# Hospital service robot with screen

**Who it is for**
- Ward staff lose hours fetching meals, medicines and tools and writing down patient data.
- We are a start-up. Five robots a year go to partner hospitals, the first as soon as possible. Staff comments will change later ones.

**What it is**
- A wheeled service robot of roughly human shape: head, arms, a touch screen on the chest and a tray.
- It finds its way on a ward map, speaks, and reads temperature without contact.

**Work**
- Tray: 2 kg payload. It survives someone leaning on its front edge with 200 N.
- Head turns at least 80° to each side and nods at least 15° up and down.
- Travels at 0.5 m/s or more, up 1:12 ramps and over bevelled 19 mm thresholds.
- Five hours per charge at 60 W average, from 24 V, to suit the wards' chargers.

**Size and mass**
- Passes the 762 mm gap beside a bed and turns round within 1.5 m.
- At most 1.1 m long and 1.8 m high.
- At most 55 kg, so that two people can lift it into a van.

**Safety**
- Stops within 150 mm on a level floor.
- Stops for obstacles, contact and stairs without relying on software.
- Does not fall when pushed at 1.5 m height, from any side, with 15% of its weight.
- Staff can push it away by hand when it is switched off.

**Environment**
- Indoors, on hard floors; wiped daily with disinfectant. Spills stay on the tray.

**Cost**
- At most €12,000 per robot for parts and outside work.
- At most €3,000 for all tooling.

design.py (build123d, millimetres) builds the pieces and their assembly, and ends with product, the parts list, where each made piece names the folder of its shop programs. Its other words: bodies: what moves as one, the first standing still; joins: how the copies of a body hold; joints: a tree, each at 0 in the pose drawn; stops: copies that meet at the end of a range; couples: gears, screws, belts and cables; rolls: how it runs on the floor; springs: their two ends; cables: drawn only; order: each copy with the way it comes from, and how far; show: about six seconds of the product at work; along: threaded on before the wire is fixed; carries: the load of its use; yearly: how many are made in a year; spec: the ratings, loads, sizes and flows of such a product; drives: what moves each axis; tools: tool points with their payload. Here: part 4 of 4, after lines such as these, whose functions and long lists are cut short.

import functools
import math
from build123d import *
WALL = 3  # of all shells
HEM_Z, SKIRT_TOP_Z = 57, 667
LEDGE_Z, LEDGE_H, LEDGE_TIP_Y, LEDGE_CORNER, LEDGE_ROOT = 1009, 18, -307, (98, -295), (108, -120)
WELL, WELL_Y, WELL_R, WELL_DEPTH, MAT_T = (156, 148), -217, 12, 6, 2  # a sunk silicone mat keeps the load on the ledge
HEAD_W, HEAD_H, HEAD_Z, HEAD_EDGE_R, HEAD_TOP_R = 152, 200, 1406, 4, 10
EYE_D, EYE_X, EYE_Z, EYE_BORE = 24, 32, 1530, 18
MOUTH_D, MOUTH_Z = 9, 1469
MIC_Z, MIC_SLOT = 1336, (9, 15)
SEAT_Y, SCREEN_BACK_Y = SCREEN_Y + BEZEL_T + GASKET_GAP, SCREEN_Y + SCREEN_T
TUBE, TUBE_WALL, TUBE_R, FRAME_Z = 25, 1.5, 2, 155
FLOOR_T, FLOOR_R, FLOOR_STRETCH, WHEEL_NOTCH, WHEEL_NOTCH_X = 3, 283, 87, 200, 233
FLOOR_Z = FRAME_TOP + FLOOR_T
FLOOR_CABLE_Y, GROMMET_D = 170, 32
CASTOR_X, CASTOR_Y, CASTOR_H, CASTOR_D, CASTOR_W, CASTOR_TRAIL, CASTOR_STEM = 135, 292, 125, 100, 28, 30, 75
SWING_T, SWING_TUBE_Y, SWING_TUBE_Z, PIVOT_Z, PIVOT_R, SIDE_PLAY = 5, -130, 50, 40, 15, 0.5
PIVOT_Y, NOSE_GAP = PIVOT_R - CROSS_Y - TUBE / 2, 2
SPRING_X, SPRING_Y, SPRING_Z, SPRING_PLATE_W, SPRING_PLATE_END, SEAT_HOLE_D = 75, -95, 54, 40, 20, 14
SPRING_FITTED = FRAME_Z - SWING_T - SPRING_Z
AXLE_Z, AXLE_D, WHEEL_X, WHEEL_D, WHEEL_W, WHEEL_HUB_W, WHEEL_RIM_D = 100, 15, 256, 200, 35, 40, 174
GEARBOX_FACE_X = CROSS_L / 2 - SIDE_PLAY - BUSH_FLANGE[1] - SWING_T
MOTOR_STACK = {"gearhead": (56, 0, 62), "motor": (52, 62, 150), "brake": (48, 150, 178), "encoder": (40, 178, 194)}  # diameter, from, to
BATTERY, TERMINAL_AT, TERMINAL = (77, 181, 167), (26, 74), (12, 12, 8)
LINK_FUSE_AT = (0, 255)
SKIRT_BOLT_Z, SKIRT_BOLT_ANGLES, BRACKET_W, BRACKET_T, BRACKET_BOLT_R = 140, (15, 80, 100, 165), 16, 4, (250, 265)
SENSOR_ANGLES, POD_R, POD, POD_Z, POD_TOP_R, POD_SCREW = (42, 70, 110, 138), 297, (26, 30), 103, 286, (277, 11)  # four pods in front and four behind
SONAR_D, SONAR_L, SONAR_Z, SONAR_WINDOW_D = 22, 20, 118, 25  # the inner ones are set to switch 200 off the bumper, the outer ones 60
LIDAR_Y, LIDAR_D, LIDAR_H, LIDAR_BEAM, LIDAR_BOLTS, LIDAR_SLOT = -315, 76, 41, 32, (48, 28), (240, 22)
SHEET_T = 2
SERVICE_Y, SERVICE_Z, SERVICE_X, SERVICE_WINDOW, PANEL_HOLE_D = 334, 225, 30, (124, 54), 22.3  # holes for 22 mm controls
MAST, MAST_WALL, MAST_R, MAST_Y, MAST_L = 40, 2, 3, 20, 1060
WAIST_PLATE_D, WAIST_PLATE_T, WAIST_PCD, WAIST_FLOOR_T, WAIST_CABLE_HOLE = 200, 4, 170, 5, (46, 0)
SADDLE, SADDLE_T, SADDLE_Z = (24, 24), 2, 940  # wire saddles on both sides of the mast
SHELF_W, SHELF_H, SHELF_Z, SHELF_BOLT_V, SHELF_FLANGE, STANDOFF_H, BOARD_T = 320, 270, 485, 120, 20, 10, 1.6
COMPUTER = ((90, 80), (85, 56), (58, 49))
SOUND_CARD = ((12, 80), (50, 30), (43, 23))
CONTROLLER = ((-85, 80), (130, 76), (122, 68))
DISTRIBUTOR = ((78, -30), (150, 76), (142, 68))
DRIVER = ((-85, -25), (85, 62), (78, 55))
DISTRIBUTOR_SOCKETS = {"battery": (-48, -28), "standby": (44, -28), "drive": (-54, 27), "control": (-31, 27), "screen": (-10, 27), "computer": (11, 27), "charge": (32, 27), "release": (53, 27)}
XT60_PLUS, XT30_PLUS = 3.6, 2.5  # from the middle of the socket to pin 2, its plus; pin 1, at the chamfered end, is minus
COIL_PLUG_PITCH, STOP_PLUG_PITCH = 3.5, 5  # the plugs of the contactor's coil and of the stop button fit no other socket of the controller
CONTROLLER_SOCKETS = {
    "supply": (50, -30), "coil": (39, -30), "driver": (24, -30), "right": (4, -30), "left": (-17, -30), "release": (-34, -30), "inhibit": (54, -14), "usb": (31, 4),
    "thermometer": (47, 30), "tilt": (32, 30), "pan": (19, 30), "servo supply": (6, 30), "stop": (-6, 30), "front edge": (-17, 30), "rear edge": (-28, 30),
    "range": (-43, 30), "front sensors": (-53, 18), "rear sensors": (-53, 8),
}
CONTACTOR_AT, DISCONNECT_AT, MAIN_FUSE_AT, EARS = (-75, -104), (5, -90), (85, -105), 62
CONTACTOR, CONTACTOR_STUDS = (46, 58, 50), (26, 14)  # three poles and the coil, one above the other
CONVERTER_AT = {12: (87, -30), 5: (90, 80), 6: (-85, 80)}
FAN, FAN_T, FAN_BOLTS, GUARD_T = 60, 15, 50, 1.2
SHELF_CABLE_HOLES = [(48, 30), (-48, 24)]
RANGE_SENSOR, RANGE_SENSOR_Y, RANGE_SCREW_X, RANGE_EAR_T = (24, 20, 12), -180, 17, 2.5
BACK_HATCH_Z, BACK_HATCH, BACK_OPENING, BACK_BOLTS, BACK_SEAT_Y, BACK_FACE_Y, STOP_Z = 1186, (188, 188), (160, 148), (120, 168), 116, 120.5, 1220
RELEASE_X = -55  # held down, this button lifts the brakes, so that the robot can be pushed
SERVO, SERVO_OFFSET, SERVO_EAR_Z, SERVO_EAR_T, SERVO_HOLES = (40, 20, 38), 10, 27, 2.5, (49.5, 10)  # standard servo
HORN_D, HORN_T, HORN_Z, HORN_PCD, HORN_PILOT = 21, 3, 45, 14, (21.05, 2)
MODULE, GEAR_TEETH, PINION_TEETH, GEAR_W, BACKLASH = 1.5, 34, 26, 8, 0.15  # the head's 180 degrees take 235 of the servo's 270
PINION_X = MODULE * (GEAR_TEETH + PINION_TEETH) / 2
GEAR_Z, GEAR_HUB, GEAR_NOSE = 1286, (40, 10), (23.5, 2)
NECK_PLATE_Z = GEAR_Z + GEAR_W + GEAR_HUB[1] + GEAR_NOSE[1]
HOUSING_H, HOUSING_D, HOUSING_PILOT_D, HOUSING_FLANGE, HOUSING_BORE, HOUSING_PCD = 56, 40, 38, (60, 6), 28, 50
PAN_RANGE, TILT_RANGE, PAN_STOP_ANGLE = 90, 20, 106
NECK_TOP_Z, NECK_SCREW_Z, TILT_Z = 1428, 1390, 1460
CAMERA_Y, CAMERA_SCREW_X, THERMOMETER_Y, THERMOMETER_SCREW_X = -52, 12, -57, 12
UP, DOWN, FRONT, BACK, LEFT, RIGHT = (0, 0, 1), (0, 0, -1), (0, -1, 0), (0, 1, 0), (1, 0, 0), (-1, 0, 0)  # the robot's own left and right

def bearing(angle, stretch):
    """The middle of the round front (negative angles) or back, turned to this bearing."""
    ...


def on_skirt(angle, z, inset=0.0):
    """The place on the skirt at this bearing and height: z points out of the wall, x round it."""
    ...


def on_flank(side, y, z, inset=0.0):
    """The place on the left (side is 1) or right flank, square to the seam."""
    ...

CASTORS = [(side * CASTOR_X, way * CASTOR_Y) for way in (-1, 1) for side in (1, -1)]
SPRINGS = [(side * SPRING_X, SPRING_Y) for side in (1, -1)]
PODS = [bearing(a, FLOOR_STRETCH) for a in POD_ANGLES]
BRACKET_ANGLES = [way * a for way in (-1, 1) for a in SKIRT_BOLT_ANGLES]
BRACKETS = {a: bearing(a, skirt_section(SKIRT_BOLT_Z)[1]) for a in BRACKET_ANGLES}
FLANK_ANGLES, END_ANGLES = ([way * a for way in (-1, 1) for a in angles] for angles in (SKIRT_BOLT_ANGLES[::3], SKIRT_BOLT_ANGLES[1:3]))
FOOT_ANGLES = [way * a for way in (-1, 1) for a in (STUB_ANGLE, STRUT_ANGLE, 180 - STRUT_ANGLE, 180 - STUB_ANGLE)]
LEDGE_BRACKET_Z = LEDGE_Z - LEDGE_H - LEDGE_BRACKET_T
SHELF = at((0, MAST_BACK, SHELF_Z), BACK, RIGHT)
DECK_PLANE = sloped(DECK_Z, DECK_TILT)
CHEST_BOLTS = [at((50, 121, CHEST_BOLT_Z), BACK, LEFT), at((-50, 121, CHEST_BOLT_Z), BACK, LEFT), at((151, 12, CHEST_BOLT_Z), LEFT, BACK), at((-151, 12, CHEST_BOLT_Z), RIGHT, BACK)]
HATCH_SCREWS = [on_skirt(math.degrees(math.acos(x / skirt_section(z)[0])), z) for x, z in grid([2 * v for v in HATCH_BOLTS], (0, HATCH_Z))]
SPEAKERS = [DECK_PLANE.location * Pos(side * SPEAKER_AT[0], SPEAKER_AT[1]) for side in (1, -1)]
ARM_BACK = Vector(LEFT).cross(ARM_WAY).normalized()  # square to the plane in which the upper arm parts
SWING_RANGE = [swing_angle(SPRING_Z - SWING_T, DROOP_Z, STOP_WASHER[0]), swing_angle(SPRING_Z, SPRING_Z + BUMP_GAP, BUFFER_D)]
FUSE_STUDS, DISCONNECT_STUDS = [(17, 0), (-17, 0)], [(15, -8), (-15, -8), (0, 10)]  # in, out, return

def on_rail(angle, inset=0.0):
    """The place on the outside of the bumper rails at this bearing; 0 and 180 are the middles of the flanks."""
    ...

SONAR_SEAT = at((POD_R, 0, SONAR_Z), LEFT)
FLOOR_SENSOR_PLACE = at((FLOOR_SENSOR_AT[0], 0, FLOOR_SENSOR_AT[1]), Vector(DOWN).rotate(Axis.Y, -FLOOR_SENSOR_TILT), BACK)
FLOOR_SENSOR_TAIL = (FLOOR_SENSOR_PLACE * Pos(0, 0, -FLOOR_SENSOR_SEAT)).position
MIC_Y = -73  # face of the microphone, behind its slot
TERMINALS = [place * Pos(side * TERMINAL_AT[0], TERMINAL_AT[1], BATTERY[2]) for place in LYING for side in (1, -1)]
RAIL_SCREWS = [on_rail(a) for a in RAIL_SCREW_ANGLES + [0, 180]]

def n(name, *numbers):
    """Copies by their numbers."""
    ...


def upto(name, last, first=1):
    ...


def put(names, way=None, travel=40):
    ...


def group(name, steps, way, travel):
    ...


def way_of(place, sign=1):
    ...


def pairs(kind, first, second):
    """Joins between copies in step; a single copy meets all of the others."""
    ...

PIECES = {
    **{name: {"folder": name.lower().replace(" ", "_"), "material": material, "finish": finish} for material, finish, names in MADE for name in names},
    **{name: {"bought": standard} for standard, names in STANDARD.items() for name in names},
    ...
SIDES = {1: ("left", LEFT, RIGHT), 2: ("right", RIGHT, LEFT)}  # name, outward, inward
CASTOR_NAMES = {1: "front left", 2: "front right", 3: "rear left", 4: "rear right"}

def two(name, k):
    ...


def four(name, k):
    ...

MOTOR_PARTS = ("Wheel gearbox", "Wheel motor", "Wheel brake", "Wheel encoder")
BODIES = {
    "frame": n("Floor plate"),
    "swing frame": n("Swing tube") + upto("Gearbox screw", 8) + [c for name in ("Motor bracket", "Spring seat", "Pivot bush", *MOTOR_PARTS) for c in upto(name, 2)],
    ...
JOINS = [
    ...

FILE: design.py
    *pairs("weld", n("Mast foot"), upto("Gusset", 4)),
    # Bearings and bushes; the inner rings sit on k5 seats, which are drawn at their nominal size
    *pairs("press", upto("Pivot bush", 2), upto("Motor bracket", 2)),
    *pairs("press", upto("Neck bearing inner ring", 2), n("Neck shaft")),
    *pairs("press", n("Idler bearing outer ring"), n("Head yoke")),
    # Rubber boots and buffers, pushed over terminals and bolts
    *pairs("press", upto("Spring buffer", 2), upto("Spring bolt", 2)),
    *pairs("press", upto("Terminal boot", 4), upto("Battery", 2)),
    # Clinch parts are pressed until the sheet flows into their grooves; the knurled inserts are melted in
    *pairs("press", upto("Standoff", 12) + upto("Computer standoff", 8) + upto("Clinch nut", 12) + upto("Fan nut", 4), n("Electronics shelf")),
    *pairs("press", upto("Strap nut", 4) + upto("Fuse nut", 2) + upto("Service nut", 2), n("Floor plate")),
    *pairs("press", upto("Seam nut", 12), upto("Seam strip", 2)),
    *pairs("press", upto("Strip nut", 2), upto("Seam strip", 2)),
    *pairs("press", upto("Seam nut", 16, 13), n("Lower stay") + n("Upper stay")),
    *pairs("press", upto("Hatch insert", 4), n("Skirt rear")),
    *pairs("press", upto("Hatch insert", 4), upto("Hatch pad", 4)),
    *pairs("press", upto("Waist insert", 4), n("Waist")),
    *pairs("press", upto("Chest insert", 4), n("Chest right") + n("Chest left")),
    *pairs("press", upto("Screen insert", 4), n("Chest front")),
    *pairs("press", upto("Ledge insert", 4), n("Ledge")),
    *pairs("press", upto("Arm insert", 4), n("Left arm front") + n("Right arm front")),
    *pairs("press", upto("Hand insert", 2), n("Left forearm") + n("Right forearm")),
    *pairs("press", upto("Dome insert", 4), n("Dome")),
    *pairs("press", upto("Neck insert", 4), n("Neck post")),
    *pairs("press", upto("Head insert", 8), n("Head front")),
    # Epoxy, solvent cement and adhesive backs
    *pairs("glue", n("Chest front"), n("Chest left") + n("Chest right") + upto("Speaker", 2) + n("Screen gasket")),
    *pairs("glue", n("Chest left"), n("Chest right")),
    *pairs("glue", upto("Hatch pad", 4), n("Skirt rear")),
    *[[bumper, rail, "glue"] for bumper in upto("Bumper", 2) for rail in upto("Bumper rail", 2)],
    *pairs("glue", upto("Sonar", 8), upto("Sensor pod", 8)),
    *pairs("glue", upto("Floor sensor", 8), upto("Sensor pod", 8)),
    *pairs("glue", n("Hip seal"), n("Hip cone")),
    *pairs("glue", upto("Wire saddle", 2), n("Mast")),
    *pairs("glue", n("Left elbow band") + n("Right elbow band"), n("Left arm front") + n("Right arm front")),
    *pairs("glue", n("Microphone"), n("Dome")),
    *pairs("glue", upto("Eye ring", 2), n("Head front")),
    *pairs("glue", upto("Eye window", 2), upto("Eye ring", 2)),
    *pairs("glue", upto("Battery pad", 2), upto("Battery strap", 2)),
    # The mat lifts out of its well for washing
    *pairs("rests", n("Ledge mat"), n("Ledge")),
]

JOINTS = [
    {"name": "swing", "type": "hinge", "on": "frame", "moves": "swing frame", "at": [0, PIVOT_Y, PIVOT_Z], "axis": LEFT, "range": SWING_RANGE},
    *[{"name": f"{side} wheel", "type": "hinge", "on": "swing frame", "moves": f"{side} wheel", "at": [outward[0] * WHEEL_X, 0, AXLE_Z], "axis": LEFT} for side, outward, _ in SIDES.values()],
    *[{"name": f"{name} swivel", "type": "hinge", "on": "frame", "moves": f"{name} fork", "at": [*CASTORS[k - 1], CASTOR_H - 10], "axis": UP} for k, name in CASTOR_NAMES.items()],
    *[{"name": f"{name} castor", "type": "hinge", "on": f"{name} fork", "moves": f"{name} castor", "at": [CASTORS[k - 1][0], CASTORS[k - 1][1] + CASTOR_TRAIL, CASTOR_D / 2], "axis": LEFT} for k, name in CASTOR_NAMES.items()],
    {"name": "head pan", "type": "hinge", "on": "frame", "moves": "neck", "at": [0, 0, NECK_PLATE_Z + HOUSING_H / 2], "axis": UP, "range": [-PAN_RANGE, PAN_RANGE]},
    {"name": "pan pinion", "type": "hinge", "on": "frame", "moves": "pinion", "at": [PINION_X, 0, GEAR_Z - 10], "axis": UP},
    {"name": "head tilt", "type": "hinge", "on": "neck", "moves": "head", "at": [0, 0, TILT_Z], "axis": LEFT, "range": [-TILT_RANGE, TILT_RANGE]},
]


def drive_steps(k):
    _, out, inward = SIDES[k]
    return [
        put(n("Pivot bush", k), out, 20), put([c for name in (*MOTOR_PARTS, "Output shaft") for c in n(name, k)], inward, 55), put(four("Gearbox screw", k), out, 20),
        put(n("Wheel key", k), UP, 10), put(n("Wheel", k) + n("Tyre", k), out, 60), put(n("Axle washer", k), out, 20), put(n("Axle screw", k), out, 30),
    ]


def pod_steps(k):
    pod = PODS[k - 1]
    return group(f"pod {k}", [put(n("Sensor pod", k)), put(n("Sonar", k), way_of(pod * SONAR_SEAT), 30), put(n("Floor sensor", k), way_of(pod * FLOOR_SENSOR_PLACE), 10)], DOWN, 40)


def strip_steps(k):
    side, out, inward = SIDES[k]
    steps = [put(n("Seam strip", k)), put(upto("Seam nut", 6 * k, 6 * k - 5), way_of(on_flank(out[0], 0, HEM_Z), -1), 10), put(n("Strip nut", k), inward, 10)]
    return group(f"{side} seam strip", steps, UP, 40)


def stay_steps(name, first):
    nuts = [put(n("Seam nut", first + k), way_of(on_flank(side, 0, HEM_Z), -1), 10) for k, side in enumerate((1, -1))]
    return [{"group": name.lower(), "steps": [put(n(name)), *nuts]}, {"put": ["@" + name.lower()], "path": [[0, 0, -20], [0, -60, 0]]}]


def arm_steps(k):
    side, out, _ = SIDES[k]
    name = side.capitalize()
    return [
        put(n(f"{name} arm tube"), out, 170),
        *group(f"{side} upper arm", [put(n(f"{name} arm front")), put(two("Arm insert", k), ARM_BACK, 12), put(n(f"{name} elbow band"), FRONT, 20)], FRONT, 200),
        put(n(f"{name} arm back"), Vector(out) + ARM_BACK, 120), put(two("Arm screw", k), ARM_BACK, 90),
        *group(f"{side} forearm", [put(n(f"{name} forearm")), put(n("Hand insert", k), DOWN, 20)], FRONT, 200),
        put(n("Hand washer", k), DOWN, 40), put(n("Hand screw", k), DOWN, 40),
        put(two("Shoulder screw", k), FRONT, 20),  # last, through the screen's opening, when the arm has found its place
    ]


# In service, a skirt half, which carries no wiring, is unscrewed from its brackets and the seam strips, swings out at its hem and drops from under the hip cone: that frees batteries, sensors, wheels and castors.
# The skirt's hatch opens on boards and fuses, the back of the head on tilt servo and sensors. The chest's hatch frees the screen, and with both off, dome and pan servo are in reach.
ORDER = [
    put(n("Cross tube")), put(upto("Mast rail", 2), BACK), put(n("Cross tube", 2), BACK), put(upto("Outrigger", 4), UP),
    put(upto("Frame sleeve", 4) + upto("Foot sleeve", 4) + upto("Castor sleeve", 4), UP), put(upto("Spring plate", 2), DOWN), put(n("Pivot lug", 1), LEFT), put(n("Pivot lug", 2), RIGHT),
    put(upto("Rail strut", 4), DOWN), put(two("Rail post", 1), FRONT), put(two("Rail post", 2), BACK), put(upto("Rail stub", 4), DOWN),
    *[put(n("Rail foot", k), way_of(on_rail(a)), 20) for k, a in enumerate(FOOT_ANGLES, 1)],
    *group("floor", [put(n("Floor plate")), put(upto("Strap nut", 4) + upto("Fuse nut", 2) + upto("Service nut", 2), DOWN, 10), put(upto("Floor grommet", 2), UP, 10)], UP, 40),
    *group("mast", [
        put(n("Mast foot")), put(n("Mast"), UP), put(upto("Gusset", 4), UP), put(n("Waist plate"), UP, 520),
        put(upto("Mast sleeve", 7), BACK, 50), put(upto("Waist grommet", 2), UP, 10), put(n("Wire saddle", 1), LEFT, 10), put(n("Wire saddle", 2), RIGHT, 10),
    ], UP, 40),
    put(upto("Foot washer", 4), DOWN, 10), put(upto("Foot bolt", 4), DOWN, 60), *[{"put": two("Foot nut", k), "path": [[0, 0, 20], [side * 70, 0, 0]]} for k, side in ((1, -1), (2, 1))],
    put(upto("Castor post", 4), DOWN), *[put(n("Castor head", k) + n("Castor fork", k) + n("Castor wheel", k), DOWN, 90) for k in CASTOR_NAMES], put(upto("Castor nut", 4), UP, 30),
    put(upto("Spring buffer", 2) + upto("Wheel spring", 2), DOWN, 110),
    *group("swing frame", [
        put(n("Swing tube")), put(n("Motor bracket", 1), LEFT), put(n("Motor bracket", 2), RIGHT), put(upto("Spring seat", 2), BACK), *drive_steps(1), *drive_steps(2),
    ], DOWN, 210),
    *[step for k, (_, out, inward) in SIDES.items() for step in (put(n("Pivot screw", k), inward, 30), put(n("Pivot nut", k), out, 20))],
    put(upto("Stop washer", 2), DOWN, 20), put(upto("Spring bolt", 2), DOWN, 140), put(upto("Spring nut", 2), UP, 40),
    *[step for k in range(1, len(PODS) + 1) for step in pod_steps(k)], put(upto("Pod screw", 16), UP, 20),
    put(upto("Floor bolt", 4), UP, 50), put(upto("Floor nut", 4), DOWN, 20),
    *[put(n(name, k), Plane(BRACKETS[a]).x_dir, 120) for name, angles in (("Skirt bracket", END_ANGLES), ("Flank bracket", FLANK_ANGLES)) for k, a in enumerate(angles, 1)],
    put(upto("Bracket screw", 16), UP, 100),
    put(n("Lidar"), UP), put(upto("Lidar screw", 4), DOWN, 20), put(n("Service panel"), UP), put(upto("Service screw", 2), UP, 20),
    put(n("Isolator") + n("Charge socket"), BACK, 50), put(n("Panel nut", 1, 2), FRONT, 50), put(n("Link fuse"), UP), put(upto("Fuse screw", 2), UP, 20),
    put(upto("Battery tray", 2), UP), put(upto("Battery", 2), UP), *[put(two("Terminal boot", k), inward, 20) for k, (*_, inward) in SIDES.items()],
    *[step for k in SIDES for step in group(f"{SIDES[k][0]} strap", [put(n("Battery strap", k)), put(n("Battery pad", k), DOWN, 90)], UP, 90)],
    put(upto("Strap screw", 4), UP, 20),
    put(n("Bumper rail", 1), DOWN), put(n("Bumper rail", 2), DOWN), *strip_steps(1), *strip_steps(2),
    *[put(n("Rail screw", k), way_of(place), 20) for k, place in enumerate(RAIL_SCREWS, 1)], put(n("Bumper", 1), FRONT, 500), put(n("Bumper", 2), BACK, 500),
    *group("electronics", [
        put(n("Electronics shelf")), put(upto("Standoff", 12) + upto("Computer standoff", 8) + upto("Clinch nut", 12, 7), FRONT, 20), put(upto("Clinch nut", 6) + upto("Fan nut", 4), BACK, 10),
        put(upto("Shelf grommet", 2), BACK, 10), put(n("Screen converter") + n("Computer converter") + n("Servo converter") + n("Fan"), FRONT),
        put(n("Fan guard"), FRONT), put(upto("Ear screw", 6) + upto("Fan screw", 4), FRONT, 30),
        put([c for name in ("Controller board", "Distribution board", "Motor driver", "Computer", "Sound card", "Contactor", "Battery disconnect", "Main fuse") for c in n(name)], BACK),
        put(upto("Board screw", 12) + upto("Computer screw", 8) + upto("Ear screw", 12, 7), BACK, 20),
    ], BACK, 60),
    *stay_steps("Lower stay", 13), *stay_steps("Upper stay", 15), put(n("Mast bolt", 1, 2), BACK, 70), put(n("Mast nut", 1, 2), FRONT, 20),
    put(n("Skirt front"), FRONT, 450),
    *group("rear skirt", [
        put(n("Skirt rear")),
        *[step for k, place in enumerate(HATCH_SCREWS, 1) for step in (put(n("Hatch pad", k), way_of(place, -1), 10), put(n("Hatch insert", k), way_of(place), 10))],
    ], BACK, 450),
    *[put(upto("Seam screw", 8 * k, 8 * k - 7), way_of(on_flank(out[0], 0, HEM_Z)), 20) for k, (_, out, _) in SIDES.items()],
    *[put(n("Skirt screw", k + 1), way_of(on_skirt(a, SKIRT_BOLT_Z)), 20) for k, a in enumerate(BRACKET_ANGLES)],
    *group("hip", [put(n("Hip cone")), put(n("Hip seal"), DOWN, 20)], UP, 630), put(n("Waist"), UP, 510),
    *[put(n("Waist insert", k + 1), way_of(place), 20) for k, place in enumerate(CHEST_BOLTS)], put(upto("Waist screw", 4), UP, 20),
    put(n("Ledge bracket"), FRONT, 20), put(n("Range sensor"), DOWN, 20), put(upto("Range screw", 2), DOWN, 10), put(n("Mast bolt", 3, 4), FRONT, 70), put(n("Mast nut", 3, 4), BACK, 20),
    *group("pan unit", [
        put(n("Neck housing")), *group("neck shaft", [put(n("Neck shaft")), put(n("Neck bearing inner ring", 2) + n("Neck bearing outer ring", 2), DOWN, 90)], UP, 90),
        put(n("Neck bearing inner ring", 1) + n("Neck bearing outer ring", 1), DOWN, 40),
        put(n("Neck bracket"), DOWN, 30), put(n("Housing screw") + upto("Pan stop screw", 2), UP, 25), put(n("Pan gear"), DOWN, 21), put(n("Gear screw"), FRONT, 20),
        put(n("Servo") + n("Servo horn"), DOWN, 50), {"put": n("Pan pinion"), "path": [[0, 0, 3], [50, 0, 0]]}, put(upto("Pinion screw", 4), UP, 20),
        put(upto("Pan servo screw", 4), DOWN, 15),  # last, with a strip of paper in the mesh
    ], UP, 120),
    put(n("Shoulder bar"), FRONT), put(n("Mast bolt", 5) + upto("Bar bolt", 2), BACK, 90), put(n("Mast nut", 5) + upto("Bar nut", 2), FRONT, 20),
    *group("chest", [
        put(n("Chest left")), put(n("Chest right"), RIGHT), put(n("Chest front"), FRONT), put(upto("Chest insert", 4), BACK, 20), put(upto("Speaker", 2), DOWN), put(n("Screen gasket"), FRONT),
        put(upto("Screen insert", 4), BACK, 20), put(upto("Screen bracket", 2), BACK, 20), put(upto("Screen screw", 4), BACK, 20),
        *group("dome", [put(n("Dome")), put(upto("Dome insert", 4), -DECK_PLANE.z_dir, 20), put(n("Microphone"), BACK, 20)], UP, 60),
        put(upto("Dome screw", 4), -DECK_PLANE.z_dir, 20),
    ], UP, 420),
    *[put(n("Chest screw", k + 1), way_of(place), 20) for k, place in enumerate(CHEST_BOLTS)],
    *group("ledge", [put(n("Ledge")), put(upto("Ledge insert", 4), DOWN, 20), put(n("Ledge mat"), UP)], FRONT, 200), put(upto("Ledge screw", 4), DOWN, 20),
    *arm_steps(1), *arm_steps(2),
    put(n("Screen") + n("Screen glass"), FRONT, 60), put(upto("Screen screw", 8, 5), BACK, 20),
    *group("neck", [
        put(n("Neck post")), put(upto("Neck insert", 4), UP, 10), put(n("Tilt cradle"), UP), put(upto("Cradle screw", 4), UP, 20),
        put(n("Servo", 2) + n("Servo horn", 2), LEFT, 50), put(upto("Tilt servo screw", 4), LEFT, 15),
    ], UP, 50),
    put(n("Neck screw"), BACK, 30),
    *group("face", [
        put(n("Head front")), put(upto("Head insert", 8), BACK, 10), put(upto("Eye ring", 2), BACK, 10), put(upto("Eye window", 2), FRONT, 10), put(n("Camera") + n("Thermometer"), BACK),
        put(upto("Sensor screw", 4), BACK, 20), put(n("Head yoke"), BACK), put(upto("Yoke screw", 4), BACK, 20), put(n("Idler bearing inner ring") + n("Idler bearing outer ring"), RIGHT, 10),
    ], FRONT, 80),
    put(upto("Horn screw", 4), LEFT, 15), put(n("Idler spacer"), BACK, 30), put(n("Idler screw"), RIGHT, 45), {"put": n("Idler nut"), "path": [[11, 0, 0], [0, 30, 0]]},
    put(n("Head back"), BACK, 100), put(upto("Head screw", 4), BACK, 100),
    *group("chest hatch", [put(n("Chest hatch")), put(n("Stop button") + n("Release button"), BACK, 50), put(n("Panel nut", 3, 4), FRONT, 50)], BACK, 60), put(upto("Back screw", 4), BACK, 20),
    put(n("Skirt hatch"), BACK), *[put(n("Hatch screw", k + 1), way_of(place), 20) for k, place in enumerate(HATCH_SCREWS)],
]

# ---------------------------------------------------------------- wiring
def lead(d, colour, *corners):
    """A cable through these corners, each rounded to four diameters. A corner on a moving link starts with the link's name."""
    links = [c[0] if isinstance(tuple(c)[0], str) else "frame" for c in corners]
    points = [Vector(*c[1:]) if link != "frame" else Vector(c) for link, c in zip(links, corners)]
    ways = [(b - a).normalized() for a, b in zip(points, points[1:])]
    through = [[links[0], points[0], ways[0]]]
    for k, (u, v) in enumerate(zip(ways, ways[1:]), 1):
        reach = 4 * d * math.tan(math.radians(u.get_angle(v)) / 2)
        through += [[links[k], points[k] - u * reach, u], [links[k], points[k] + v * reach, v]]
    return {"d": d, "finish": f"{colour} rubber", "through": through + [[links[-1], points[-1], ways[-1]]]}


def twin(d, *corners):
    """A red and a black core side by side."""
    return [lead(d, colour, *[Vector(c) + Vector(1, 1) * (side * d / 2) for c in corners]) for colour, side in (("red", 1), ("black", -1))]


def plug(board, spot, shift=0, height=4):
    """Where a cable meets a socket of a board on the shelf."""
    return (SHELF * Pos(board[0][0] + spot[0] + shift, board[0][1] + spot[1], STANDOFF_H + BOARD_T + height)).position


def out(point, y):
    """The same place further behind or ahead of the shelf."""
    return Vector(point.X, y, point.Z)


def lift(point, y):
    return point, out(point, y)


def land(point, y):
    return out(point, y), point


def stud(middle, offset, height):
    return (SHELF * Pos(middle[0] + offset[0], middle[1] + offset[1], SHEET_T + height + 8)).position


def converter(volts, u, v):
    return (SHELF * Pos(CONVERTER_AT[volts][0] + u, CONVERTER_AT[volts][1] + v, -22)).position


def through_shelf(hole, du, dv, y_from, y_to):
    middle = (SHELF * Pos(SHELF_CABLE_HOLES[hole][0] + du, SHELF_CABLE_HOLES[hole][1] + dv)).position
    return out(middle, y_from), out(middle, y_to)


def beside_mast(side, dx, dy):
    """Through a grommet of the waist plate and the saddle above it."""
    x, saddle_x = side * WAIST_CABLE_HOLE[0] + dx, side * (MAST / 2 + SADDLE_T + SADDLE[1] / 2) + dx
    return (x, dy, 715), (x, dy, 800), (saddle_x, MAST_Y + dy, 890), (saddle_x, MAST_Y + dy, 1000)


def up_mast(start, y, side, dx, dy):
    """From a socket over the shelf's edge and up the mast."""
    return *lift(start, y), (start.X, y, 650), *beside_mast(side, dx, dy)


def under_floor(start, y, lane_x, dx, dy, z, way=-1):
    """From a socket under the shelf, between the batteries, and down through the floor's front or rear grommet."""
    hole_y = way * FLOOR_CABLE_Y + dy
    lane = [(lane_x, -70, 335)] if way < 0 else []
    return *lift(start, y), (lane_x, y, 335), *lane, (dx, hole_y, 270), (dx, hole_y, z)


def to_motor(side, part, dx, y):
    """From near the pivot's axis, where the swing moves it least, over the swing tube and past the spring to the front of a motor's can."""
    d, start, end = MOTOR_STACK[part]
    x = side * (GEARBOX_FACE_X - (start + end) / 2 + dx)
    return ("swing frame", x, y, AXLE_Z), ("swing frame", x, -d / 2, AXLE_Z)


def at_pod(angle, r, z, aside=0):
    return (bearing(angle, FLOOR_STRETCH) * Pos(r, aside, z)).position


def into_sonar(angle, aside, dz=0):
    """Down the back of the pod and into the probe's tail."""
    behind = POD_R - POD[0] - 14
    return [at_pod(angle, behind, LANE_Z, aside), at_pod(angle, behind, SONAR_Z + dz, aside), at_pod(angle, POD_R - SONAR_L, SONAR_Z + dz, aside)]


def sensor_chain(way, y):
    """From the controller through the four sonars of one end, whose last has an end plug; each floor sensor hangs on its sonar."""
    angles = [way * a for a in SENSOR_ANGLES]
    round_castor = [(170, way * 235, LANE_Z), (85, way * 235, LANE_Z)]
    bends = [round_castor, [(45, way * 290, LANE_Z), (-45, way * 290, LANE_Z)], [(-x, y, z) for x, y, z in round_castor[::-1]]]
    start = under_floor(signal("front sensors" if way < 0 else "rear sensors"), y, 52, 6, -way * 9, LANE_Z, way)
    return [
        lead(3, "grey", *start, (160, way * (FLOOR_CABLE_Y - 9), LANE_Z), *into_sonar(angles[0], -way * 4)),
        *[lead(3, "grey", *into_sonar(a, way * 4)[::-1], *bend, *into_sonar(b, -way * 4)) for a, b, bend in zip(angles, angles[1:], bends)],
        *[lead(2, "grey", at_pod(a, FLOOR_SENSOR_TAIL.X, FLOOR_SENSOR_TAIL.Z), at_pod(a, POD_R - POD[0] - 8, FLOOR_SENSOR_TAIL.Z), at_pod(a, POD_R - POD[0] - 8, SONAR_Z + 5), into_sonar(a, 0, 5)[-1]) for a in angles],
    ]


def bumper_lead(way, y):
    """It comes up between the struts from the hole in the rail."""
    run = [(way * 3, way * 300, LANE_Z - 8), *[on_rail(way * 90, inset).position for inset in (30, 0)]]
    return lead(3, "yellow", *under_floor(signal("front edge" if way < 0 else "rear edge"), y, way * 48, way * 3, way * 10, LANE_Z - 8, way), *run)


LANE_Z, CONTROL_TAIL_Y = FRAME_Z - 10, SERVICE_Y - 40
MINUS_LUG, LINK_PLUS, LINK_MINUS, PLUS_LUG = ((place * Pos(0, 0, TERMINAL[2])).position for place in TERMINALS)
LINK_STUDS = [Vector(LINK_FUSE_AT[0] + u, LINK_FUSE_AT[1] - 3, FLOOR_Z + 22) for u, _ in FUSE_STUDS]
inboard = lambda lug, x=22: Vector(math.copysign(x, lug.X), lug.Y, lug.Z)
FUSE_IN, FUSE_OUT = (stud(MAIN_FUSE_AT, offset, 18) for offset in FUSE_STUDS)
DISCONNECT_IN, DISCONNECT_OUT, DISCONNECT_RETURN = (stud(DISCONNECT_AT, offset, 24) for offset in DISCONNECT_STUDS)

(COIL, COIL_RETURN), (LEFT_IN, LEFT_OUT), (RIGHT_IN, RIGHT_OUT), (CONTACT_OUT, CONTACT_IN) = (
    [stud(CONTACTOR_AT, (side * CONTACTOR_STUDS[0] / 2, (row - 1.5) * CONTACTOR_STUDS[1]), CONTACTOR[2]) for side in (-1, 1)] for row in range(4)
)
feed = lambda name, shift=0, height=4: plug(DISTRIBUTOR, DISTRIBUTOR_SOCKETS[name], shift, height)
signal = lambda name, shift=0: plug(CONTROLLER, CONTROLLER_SOCKETS[name], shift)
driver = lambda u: plug(DRIVER, (u, -25), 0, 12)
usb = lambda v, shift: plug(COMPUTER, (33, v), shift, 16)
audio = lambda u: plug(SOUND_CARD, (u, -10), 0, 7)
SPEAKER_TAILS = [(place * Pos(0, 0, -WALL - 15)).position for place in SPEAKERS]

# Supply rails; the frame is no part of any circuit
#   24 V standby: two 12 V 18 Ah batteries with a 40 A fuse in their link, and the 30 A main fuse (4 mm2). Its fused branches, ahead of the isolator: charge 5 A, brake release 2 A.
#   24 V: main fuse, low-voltage disconnect, isolator, distribution board (4 mm2). Its fused branches: drive 15 A, screen 3 A, computer 3 A, control 2 A. The controller has the computer shut down at 23 V.
#      The disconnect lies ahead of the isolator and stays closed while the robot is off, so that a part-used battery starts it again.
#   24 V stop loop, 0.6 A: stop button and the contacts of the front and the rear guard relay, then the contactor's coil and both brakes, which drop within 30 ms. The computer stays on.
#   24 V guards, 5 mA each: the bumper, the four sonars and the four floor sensors of one end lie in series with the coil of its guard relay; no program is between them and the brakes.
#      While both direction lines of the motor driver point away from that end, two relays bridge its guard, so that the robot can back off, and its head stays live while it serves someone. Nothing bridges the stop button.
#   24 V release, 0.5 A: the release button lifts both brakes, but not the contactor, whatever stop loop, isolator, disconnect and program do.
#   24 V switched, 13 A peak: one pole of the contactor to the motor driver (2.5 mm2) and the servo converter (1.5 mm2).
#      Its other two poles each lie in a lead of a wheel motor (1.5 mm2): when the robot is pushed by hand, the motors are cut off and feed nothing back.
#   12 V, 1 A: screen converter to screen and fan.  5 V, 4 A: computer converter to the computer, and from it to camera, lidar and the sound card, which has speakers and microphone.
#   5 V, 0.5 A: the controller board's own converter, for encoders, sensor bus and thermometer.  6 V, 4 A peak: servo converter to both servos, by way of the controller board.
# Each wheel motor (3.5 A, limited to 6 A) hangs on one channel of the motor driver; its brake and encoder, both servos, the thermometer, both buttons, both bumpers and the charge socket's inhibit pin on the controller board,
# as does the serial bus on which the eight sonars and the range sensor under the ledge, which sees beds and tables, give their distances for the map.
# The right motor faces the other way, so its leads are crossed at the driver: both direction lines are low for ahead and high for reverse, as the guards' bridging relays need.
# Coloured leads and their black returns are single cores; the other black and grey ones are sheathed cables that carry supply, return and signals.
# At the controller, the plugs of the front sensors and bumper have a pitch of 2, those of the rear ones 2.5, so that they can't be swapped.
# The cables' plugs and lugs, and the ties that bundle them and hold them to saddles and frame, are not drawn
CABLES = [
    # Batteries, fuses, isolator, disconnect and charge socket
    *[lead(5.5, "red", lug, inboard(lug), Vector(end.X, end.Y - 35, end.Z), end) for lug, end in zip((LINK_PLUS, LINK_MINUS), LINK_STUDS)],
    lead(5.5, "red", PLUS_LUG, inboard(PLUS_LUG), inboard(PLUS_LUG) + Vector(0, 0, 50), *land(FUSE_IN, 125)),
    lead(5.5, "red", *lift(FUSE_OUT, 105), *land(DISCONNECT_IN, 105)),
    lead(5.5, "red", *lift(DISCONNECT_OUT, 115), (-SERVICE_X - 4, 200, 300), (-SERVICE_X - 4, 200, SERVICE_Z - 3), (-SERVICE_X - 4, CONTROL_TAIL_Y, SERVICE_Z - 3)),
    lead(5.5, "red", (4 - SERVICE_X, CONTROL_TAIL_Y, SERVICE_Z + 3), (4 - SERVICE_X, 210, SERVICE_Z + 3), (4 - SERVICE_X, 210, 310), *land(feed("battery", XT60_PLUS), 125)),
    lead(5.5, "black", MINUS_LUG, inboard(MINUS_LUG), inboard(MINUS_LUG) + Vector(0, 0, 100), *land(feed("battery", -XT60_PLUS), 132)),
    lead(4.5, "red", *lift(FUSE_OUT, 96), *land(feed("standby", XT30_PLUS), 96)),
    lead(2.5, "black", *lift(DISCONNECT_RETURN, 90), *land(feed("standby", -XT30_PLUS), 90)),
    lead(5, "black", (SERVICE_X, CONTROL_TAIL_Y, SERVICE_Z), (SERVICE_X, 200, SERVICE_Z), (SERVICE_X, 200, 300), *land(feed("charge"), 120)),
    lead(3, "grey", (SERVICE_X + 6, CONTROL_TAIL_Y, SERVICE_Z), (SERVICE_X + 6, 208, SERVICE_Z), (SERVICE_X + 6, 208, 300), *land(signal("inhibit"), 154)),
    # Drive power
    lead(4, "red", *lift(feed("drive", XT60_PLUS), 122), *land(CONTACT_IN, 122)),
    lead(4, "red", *lift(CONTACT_OUT, 120), *land(driver(-5), 120)),
    lead(4, "black", *lift(feed("drive", -XT60_PLUS), 100), *land(driver(5), 100)),
    *[lead(3, "red", *lift(driver(u), 118), *land(end, 118)) for u, end in ((-25, LEFT_IN), (25, RIGHT_IN))],
    *[
        lead(3, colour, *under_floor(start, y, 44 * side + dx, 4 * side + dx, 6, AXLE_Z), *to_motor(side, "motor", dx, -155))
        for side, y, ends in ((1, 126, (LEFT_OUT, driver(-15))), (-1, 132, (RIGHT_OUT, driver(15)))) for colour, dx, start in zip(("red", "black"), (-1.5, 1.5), ends)
    ],
    # Converters
    lead(4, "black", *lift(feed("screen"), 84), *through_shelf(0, 4, -5, 84, -8), *land(converter(12, 14, 10), -8)),
    lead(4, "black", *lift(feed("computer"), 92), *through_shelf(0, -5, -2, 92, -8), *land(converter(5, 0, -12), -8)),
    lead(4, "black", *lift(converter(5, 12, 12), -14), *through_shelf(0, 1, 6, -14, 100), (-90, 100, 498), (-102, 100, 540), *land(plug(COMPUTER, (-29, -25), 0, 3.2), 100)),
    lead(5, "black", *lift(driver(0), 92), *through_shelf(1, 3, -4, 92, -8), *land(converter(6, 0, -12), -8)),
    lead(3.5, "black", *lift(converter(6, -12, 12), -14), *through_shelf(1, -3, 4, -14, 96), *land(signal("servo supply"), 96)),
    *twin(1.5, *lift(converter(12, -14, -12), -16), *land((SHELF * Pos(DRIVER[0][0] + 17, DRIVER[0][1] - 28, -FAN_T)).position, -16)),
    lead(4, "black", *lift(converter(12, -14, 10), -30), (-50, -30, 660), *beside_mast(-1, -4, -7), (-70, -50, 1125), (-70, SCREEN_BACK_Y, 1125)),
    # Controller board
    lead(3.5, "black", *lift(feed("control"), 76), *land(signal("supply"), 76)),
    lead(3, "blue", *lift(signal("coil", -COIL_PLUG_PITCH / 2), 130), *land(COIL, 130)),
    lead(3, "blue", *lift(signal("coil", COIL_PLUG_PITCH / 2), 136), *land(COIL_RETURN, 136)),
    lead(3.5, "grey", *lift(signal("driver"), 84), *land(plug(DRIVER, (0, 26), 0, 9), 84)),
    lead(3.5, "black", *lift(usb(-1, 4), 106), *land(signal("usb"), 106)),
    *[lead(2, "yellow", *up_mast(signal("stop", k * STOP_PLUG_PITCH / 2), 82, 1, 5 - k * 1.25, 6), (40 - 2 * k, 62, 1150), (-4 * k, 62, STOP_Z), (-4 * k, BACK_FACE_Y - 40, STOP_Z)) for k in (-1, 1)],
    lead(2.5, "red", *up_mast(feed("release", -2.5, 12), 82, -1, -8, -4), (-50, 50, 1150), (RELEASE_X - 4, 60, STOP_Z), (RELEASE_X - 4, BACK_FACE_Y - 40, STOP_Z)),
    lead(2.5, "blue", *up_mast(signal("release", -1.25), 88, 1, -8, 3), (34, 62, 1120), (RELEASE_X + 4, 62, 1180), (RELEASE_X + 4, 62, STOP_Z), (RELEASE_X + 4, BACK_FACE_Y - 40, STOP_Z)),
    # Brakes, encoders, lidar, sonars, floor sensors and bumpers
    *[lead(3, "black", *under_floor(signal(name, -5), y, side * 36, side * 9, 1, AXLE_Z), *to_motor(side, "brake", -8, -150)) for name, side, y in (("left", 1, 142), ("right", -1, 146))],
    *[lead(3, "grey", *under_floor(signal(name, 3), y, side * 31, side * 4, -3, AXLE_Z), *to_motor(side, "encoder", 0, -150)) for name, side, y in (("left", 1, 142), ("right", -1, 146))],
    lead(3.5, "black", *lift(usb(-19, 4), 128), (-26, 128, 335), (-26, -70, 335), (0, -230, FLOOR_Z + 10), (0, LIDAR_Y + LIDAR_D / 2, FLOOR_Z + 10)),
    *sensor_chain(-1, 112), *sensor_chain(1, 104),
    bumper_lead(-1, 134), bumper_lead(1, 138),
    lead(3, "grey", *up_mast(signal("range"), 78, 1, 0, -8)[:-2], (20, -40, 900), (0, -80, LEDGE_BRACKET_Z - 5), (0, RANGE_SENSOR_Y + RANGE_SENSOR[1] / 2, LEDGE_BRACKET_Z - 5)),
    # speakers and microphone
    lead(5.5, "black", *up_mast(plug(COMPUTER, (-16, -25), 0, 3.2), 90, -1, 4, -6), (-90, -45, 1140), (-90, SCREEN_BACK_Y, 1140)),
    lead(3.5, "black", *up_mast(usb(-19, -4), 84, -1, 0, 0), (-75, -40, 1155), (-75, SCREEN_BACK_Y, 1155)),
    lead(4, "grey", *lift(plug(COMPUTER, (-10, 24), 0, 8.5), 80), *land(plug(SOUND_CARD, (0, 11), 0, 8.5), 80)),
    *twin(1.5, *up_mast(audio(-10), 78, -1, -9, 0), (-60, 25, 1150), (-60, 25, 1262), SPEAKER_TAILS[1] - Vector(0, 0, 30), SPEAKER_TAILS[1]),
    *twin(1.5, *up_mast(audio(0), 78, -1, -7, 5), (-54, 25, 1150), (-54, 25, 1256), (-54, -70, 1256), SPEAKER_TAILS[0] - Vector(0, 0, 35), SPEAKER_TAILS[0]),
    lead(3.5, "black", *up_mast(audio(11), 84, -1, -2, 8), (-48, 25, 1150), (-48, 25, 1268), (-42, -40, 1268), (0, -40, 1268), (0, -40, MIC_Z), (0, MIC_Y + 7, MIC_Z)),
    # Neck and head: three leads twist in the hollow shaft, and two of them loop over the tilt servo
    lead(3, "black", *up_mast(signal("pan"), 78, 1, 6, -4), (50, -50, 1150), (PINION_X, -55, GEAR_Z - HORN_Z + 6), (PINION_X, -SERVO[0] + SERVO_OFFSET, GEAR_Z - HORN_Z + 6)),
    lead(3, "black", *up_mast(signal("tilt"), 78, 1, -2, 6), (44, 28, 1150), (44, 28, 1254), (1.5, 2.6, 1254), ("neck", 1.5, 2.6, 1443), ("neck", 3, 34, 1443), ("neck", 3, 34, 1480), ("neck", 3, SERVO[1] / 2, 1480)),
    lead(3, "grey", *up_mast(signal("thermometer"), 78, 1, -5, -2), (40, 22, 1150), (40, 22, 1258), (1.5, -2.6, 1258), ("neck", 1.5, -2.6, 1444), ("neck", -3, 46, 1446), ("head", 6, 46, 1528), ("head", 6, -20, 1528), ("head", 0, -53, 1500), ("head", 0, -53, MOUTH_Z + 3)),
    lead(3.5, "black", *up_mast(usb(-1, -4), 96, -1, 5, 4), (-41, 25, 1150), (-41, 25, 1260), (-2.9, 0, 1260), ("neck", -2.9, 0, 1445), ("neck", -10, 50, 1445), ("head", -10, 50, 1545), ("head", -10, -10, 1545), ("head", 0, -28, EYE_Z), ("head", 0, CAMERA_Y + BOARD_T + 5, EYE_Z)),
]

product = {
    "name": "Hospital service robot",
    "yearly": 5,
    "pieces": PIECES,
    "bodies": BODIES,
    "joins": JOINS,
    "joints": JOINTS,
    # The pan's range is the controller's; three degrees past each end, the gear's screw meets a stop screw.
    "stops": [{"joint": "swing", "at": end, "between": n("Spring seat", k) + n(stop, k)} for end, stop in zip(SWING_RANGE, ("Stop washer", "Spring buffer")) for k in SIDES],
    "springs": [{"copy": f"Wheel spring-{k}", "from": ["swing frame", [*place, SPRING_Z]], "to": ["frame", [*place, SPRING_Z + SPRING_FITTED]]} for k, place in enumerate(SPRINGS, 1)],
    "couples": [{"follows": "pan pinion", "drive": "head pan", "ratio": -GEAR_TEETH / PINION_TEETH, "between": ["Pan pinion-1", "Pan gear-1"]}],
    "drives": [
        *[{"joint": f"{side} wheel", "by": n("Wheel gearbox", k) + n("Output shaft", k), "rated": 6, "peak": 10, "speed": 344, "brake": True} for k, (side, *_) in SIDES.items()],
        {"joint": "head pan", "by": ["Servo-1", "Servo horn-1"], "rated": 1, "peak": 2.3, "speed": 90, "brake": False},
        {"joint": "head tilt", "by": ["Servo-2", "Servo horn-2"], "rated": 0.9, "peak": 1.9, "speed": 45, "brake": False},
    ],
    "rolls": {"along": FRONT, "wheels": [[f"{side} wheel", f"Tyre-{k}"] for k, (side, *_) in SIDES.items()] + [[f"{name} castor", f"Castor wheel-{k}"] for k, name in CASTOR_NAMES.items()]},
    "tools": [{"on": "Ledge-1", "at": [0, WELL_Y, LEDGE_Z - WELL_DEPTH + MAT_T], "payload_kg": 2}],
    "carries": [{"on": ["Ledge-1"], "newtons": 20}],
    "cables": CABLES,
    "order": ORDER,
    "show": [
        {"move": {"roll": 600}, "seconds": 1.8},
        {"move": {"head pan": 55, "head tilt": 12}, "seconds": 1},
        {"move": {"head pan": 0, "head tilt": 20}, "seconds": 1},
        {"move": {"head pan": -55, "head tilt": -10}, "seconds": 1},
        {"move": {"roll": 0, "head pan": 0, "head tilt": 0}, "seconds": 1.8},
    ],
    "spec": {
        "grams": 43000,
        "size": [None, None, HEAD_Z + HEAD_H],
        "volts": 24,
        "watts": 60,
        "run_hours": 5,
        "loads": [{"on": "Ledge-1", "newtons": 200, "way": DOWN, "at": [0, LEDGE_CORNER[1], LEDGE_Z]}],  # someone leans on the ledge
    },
}
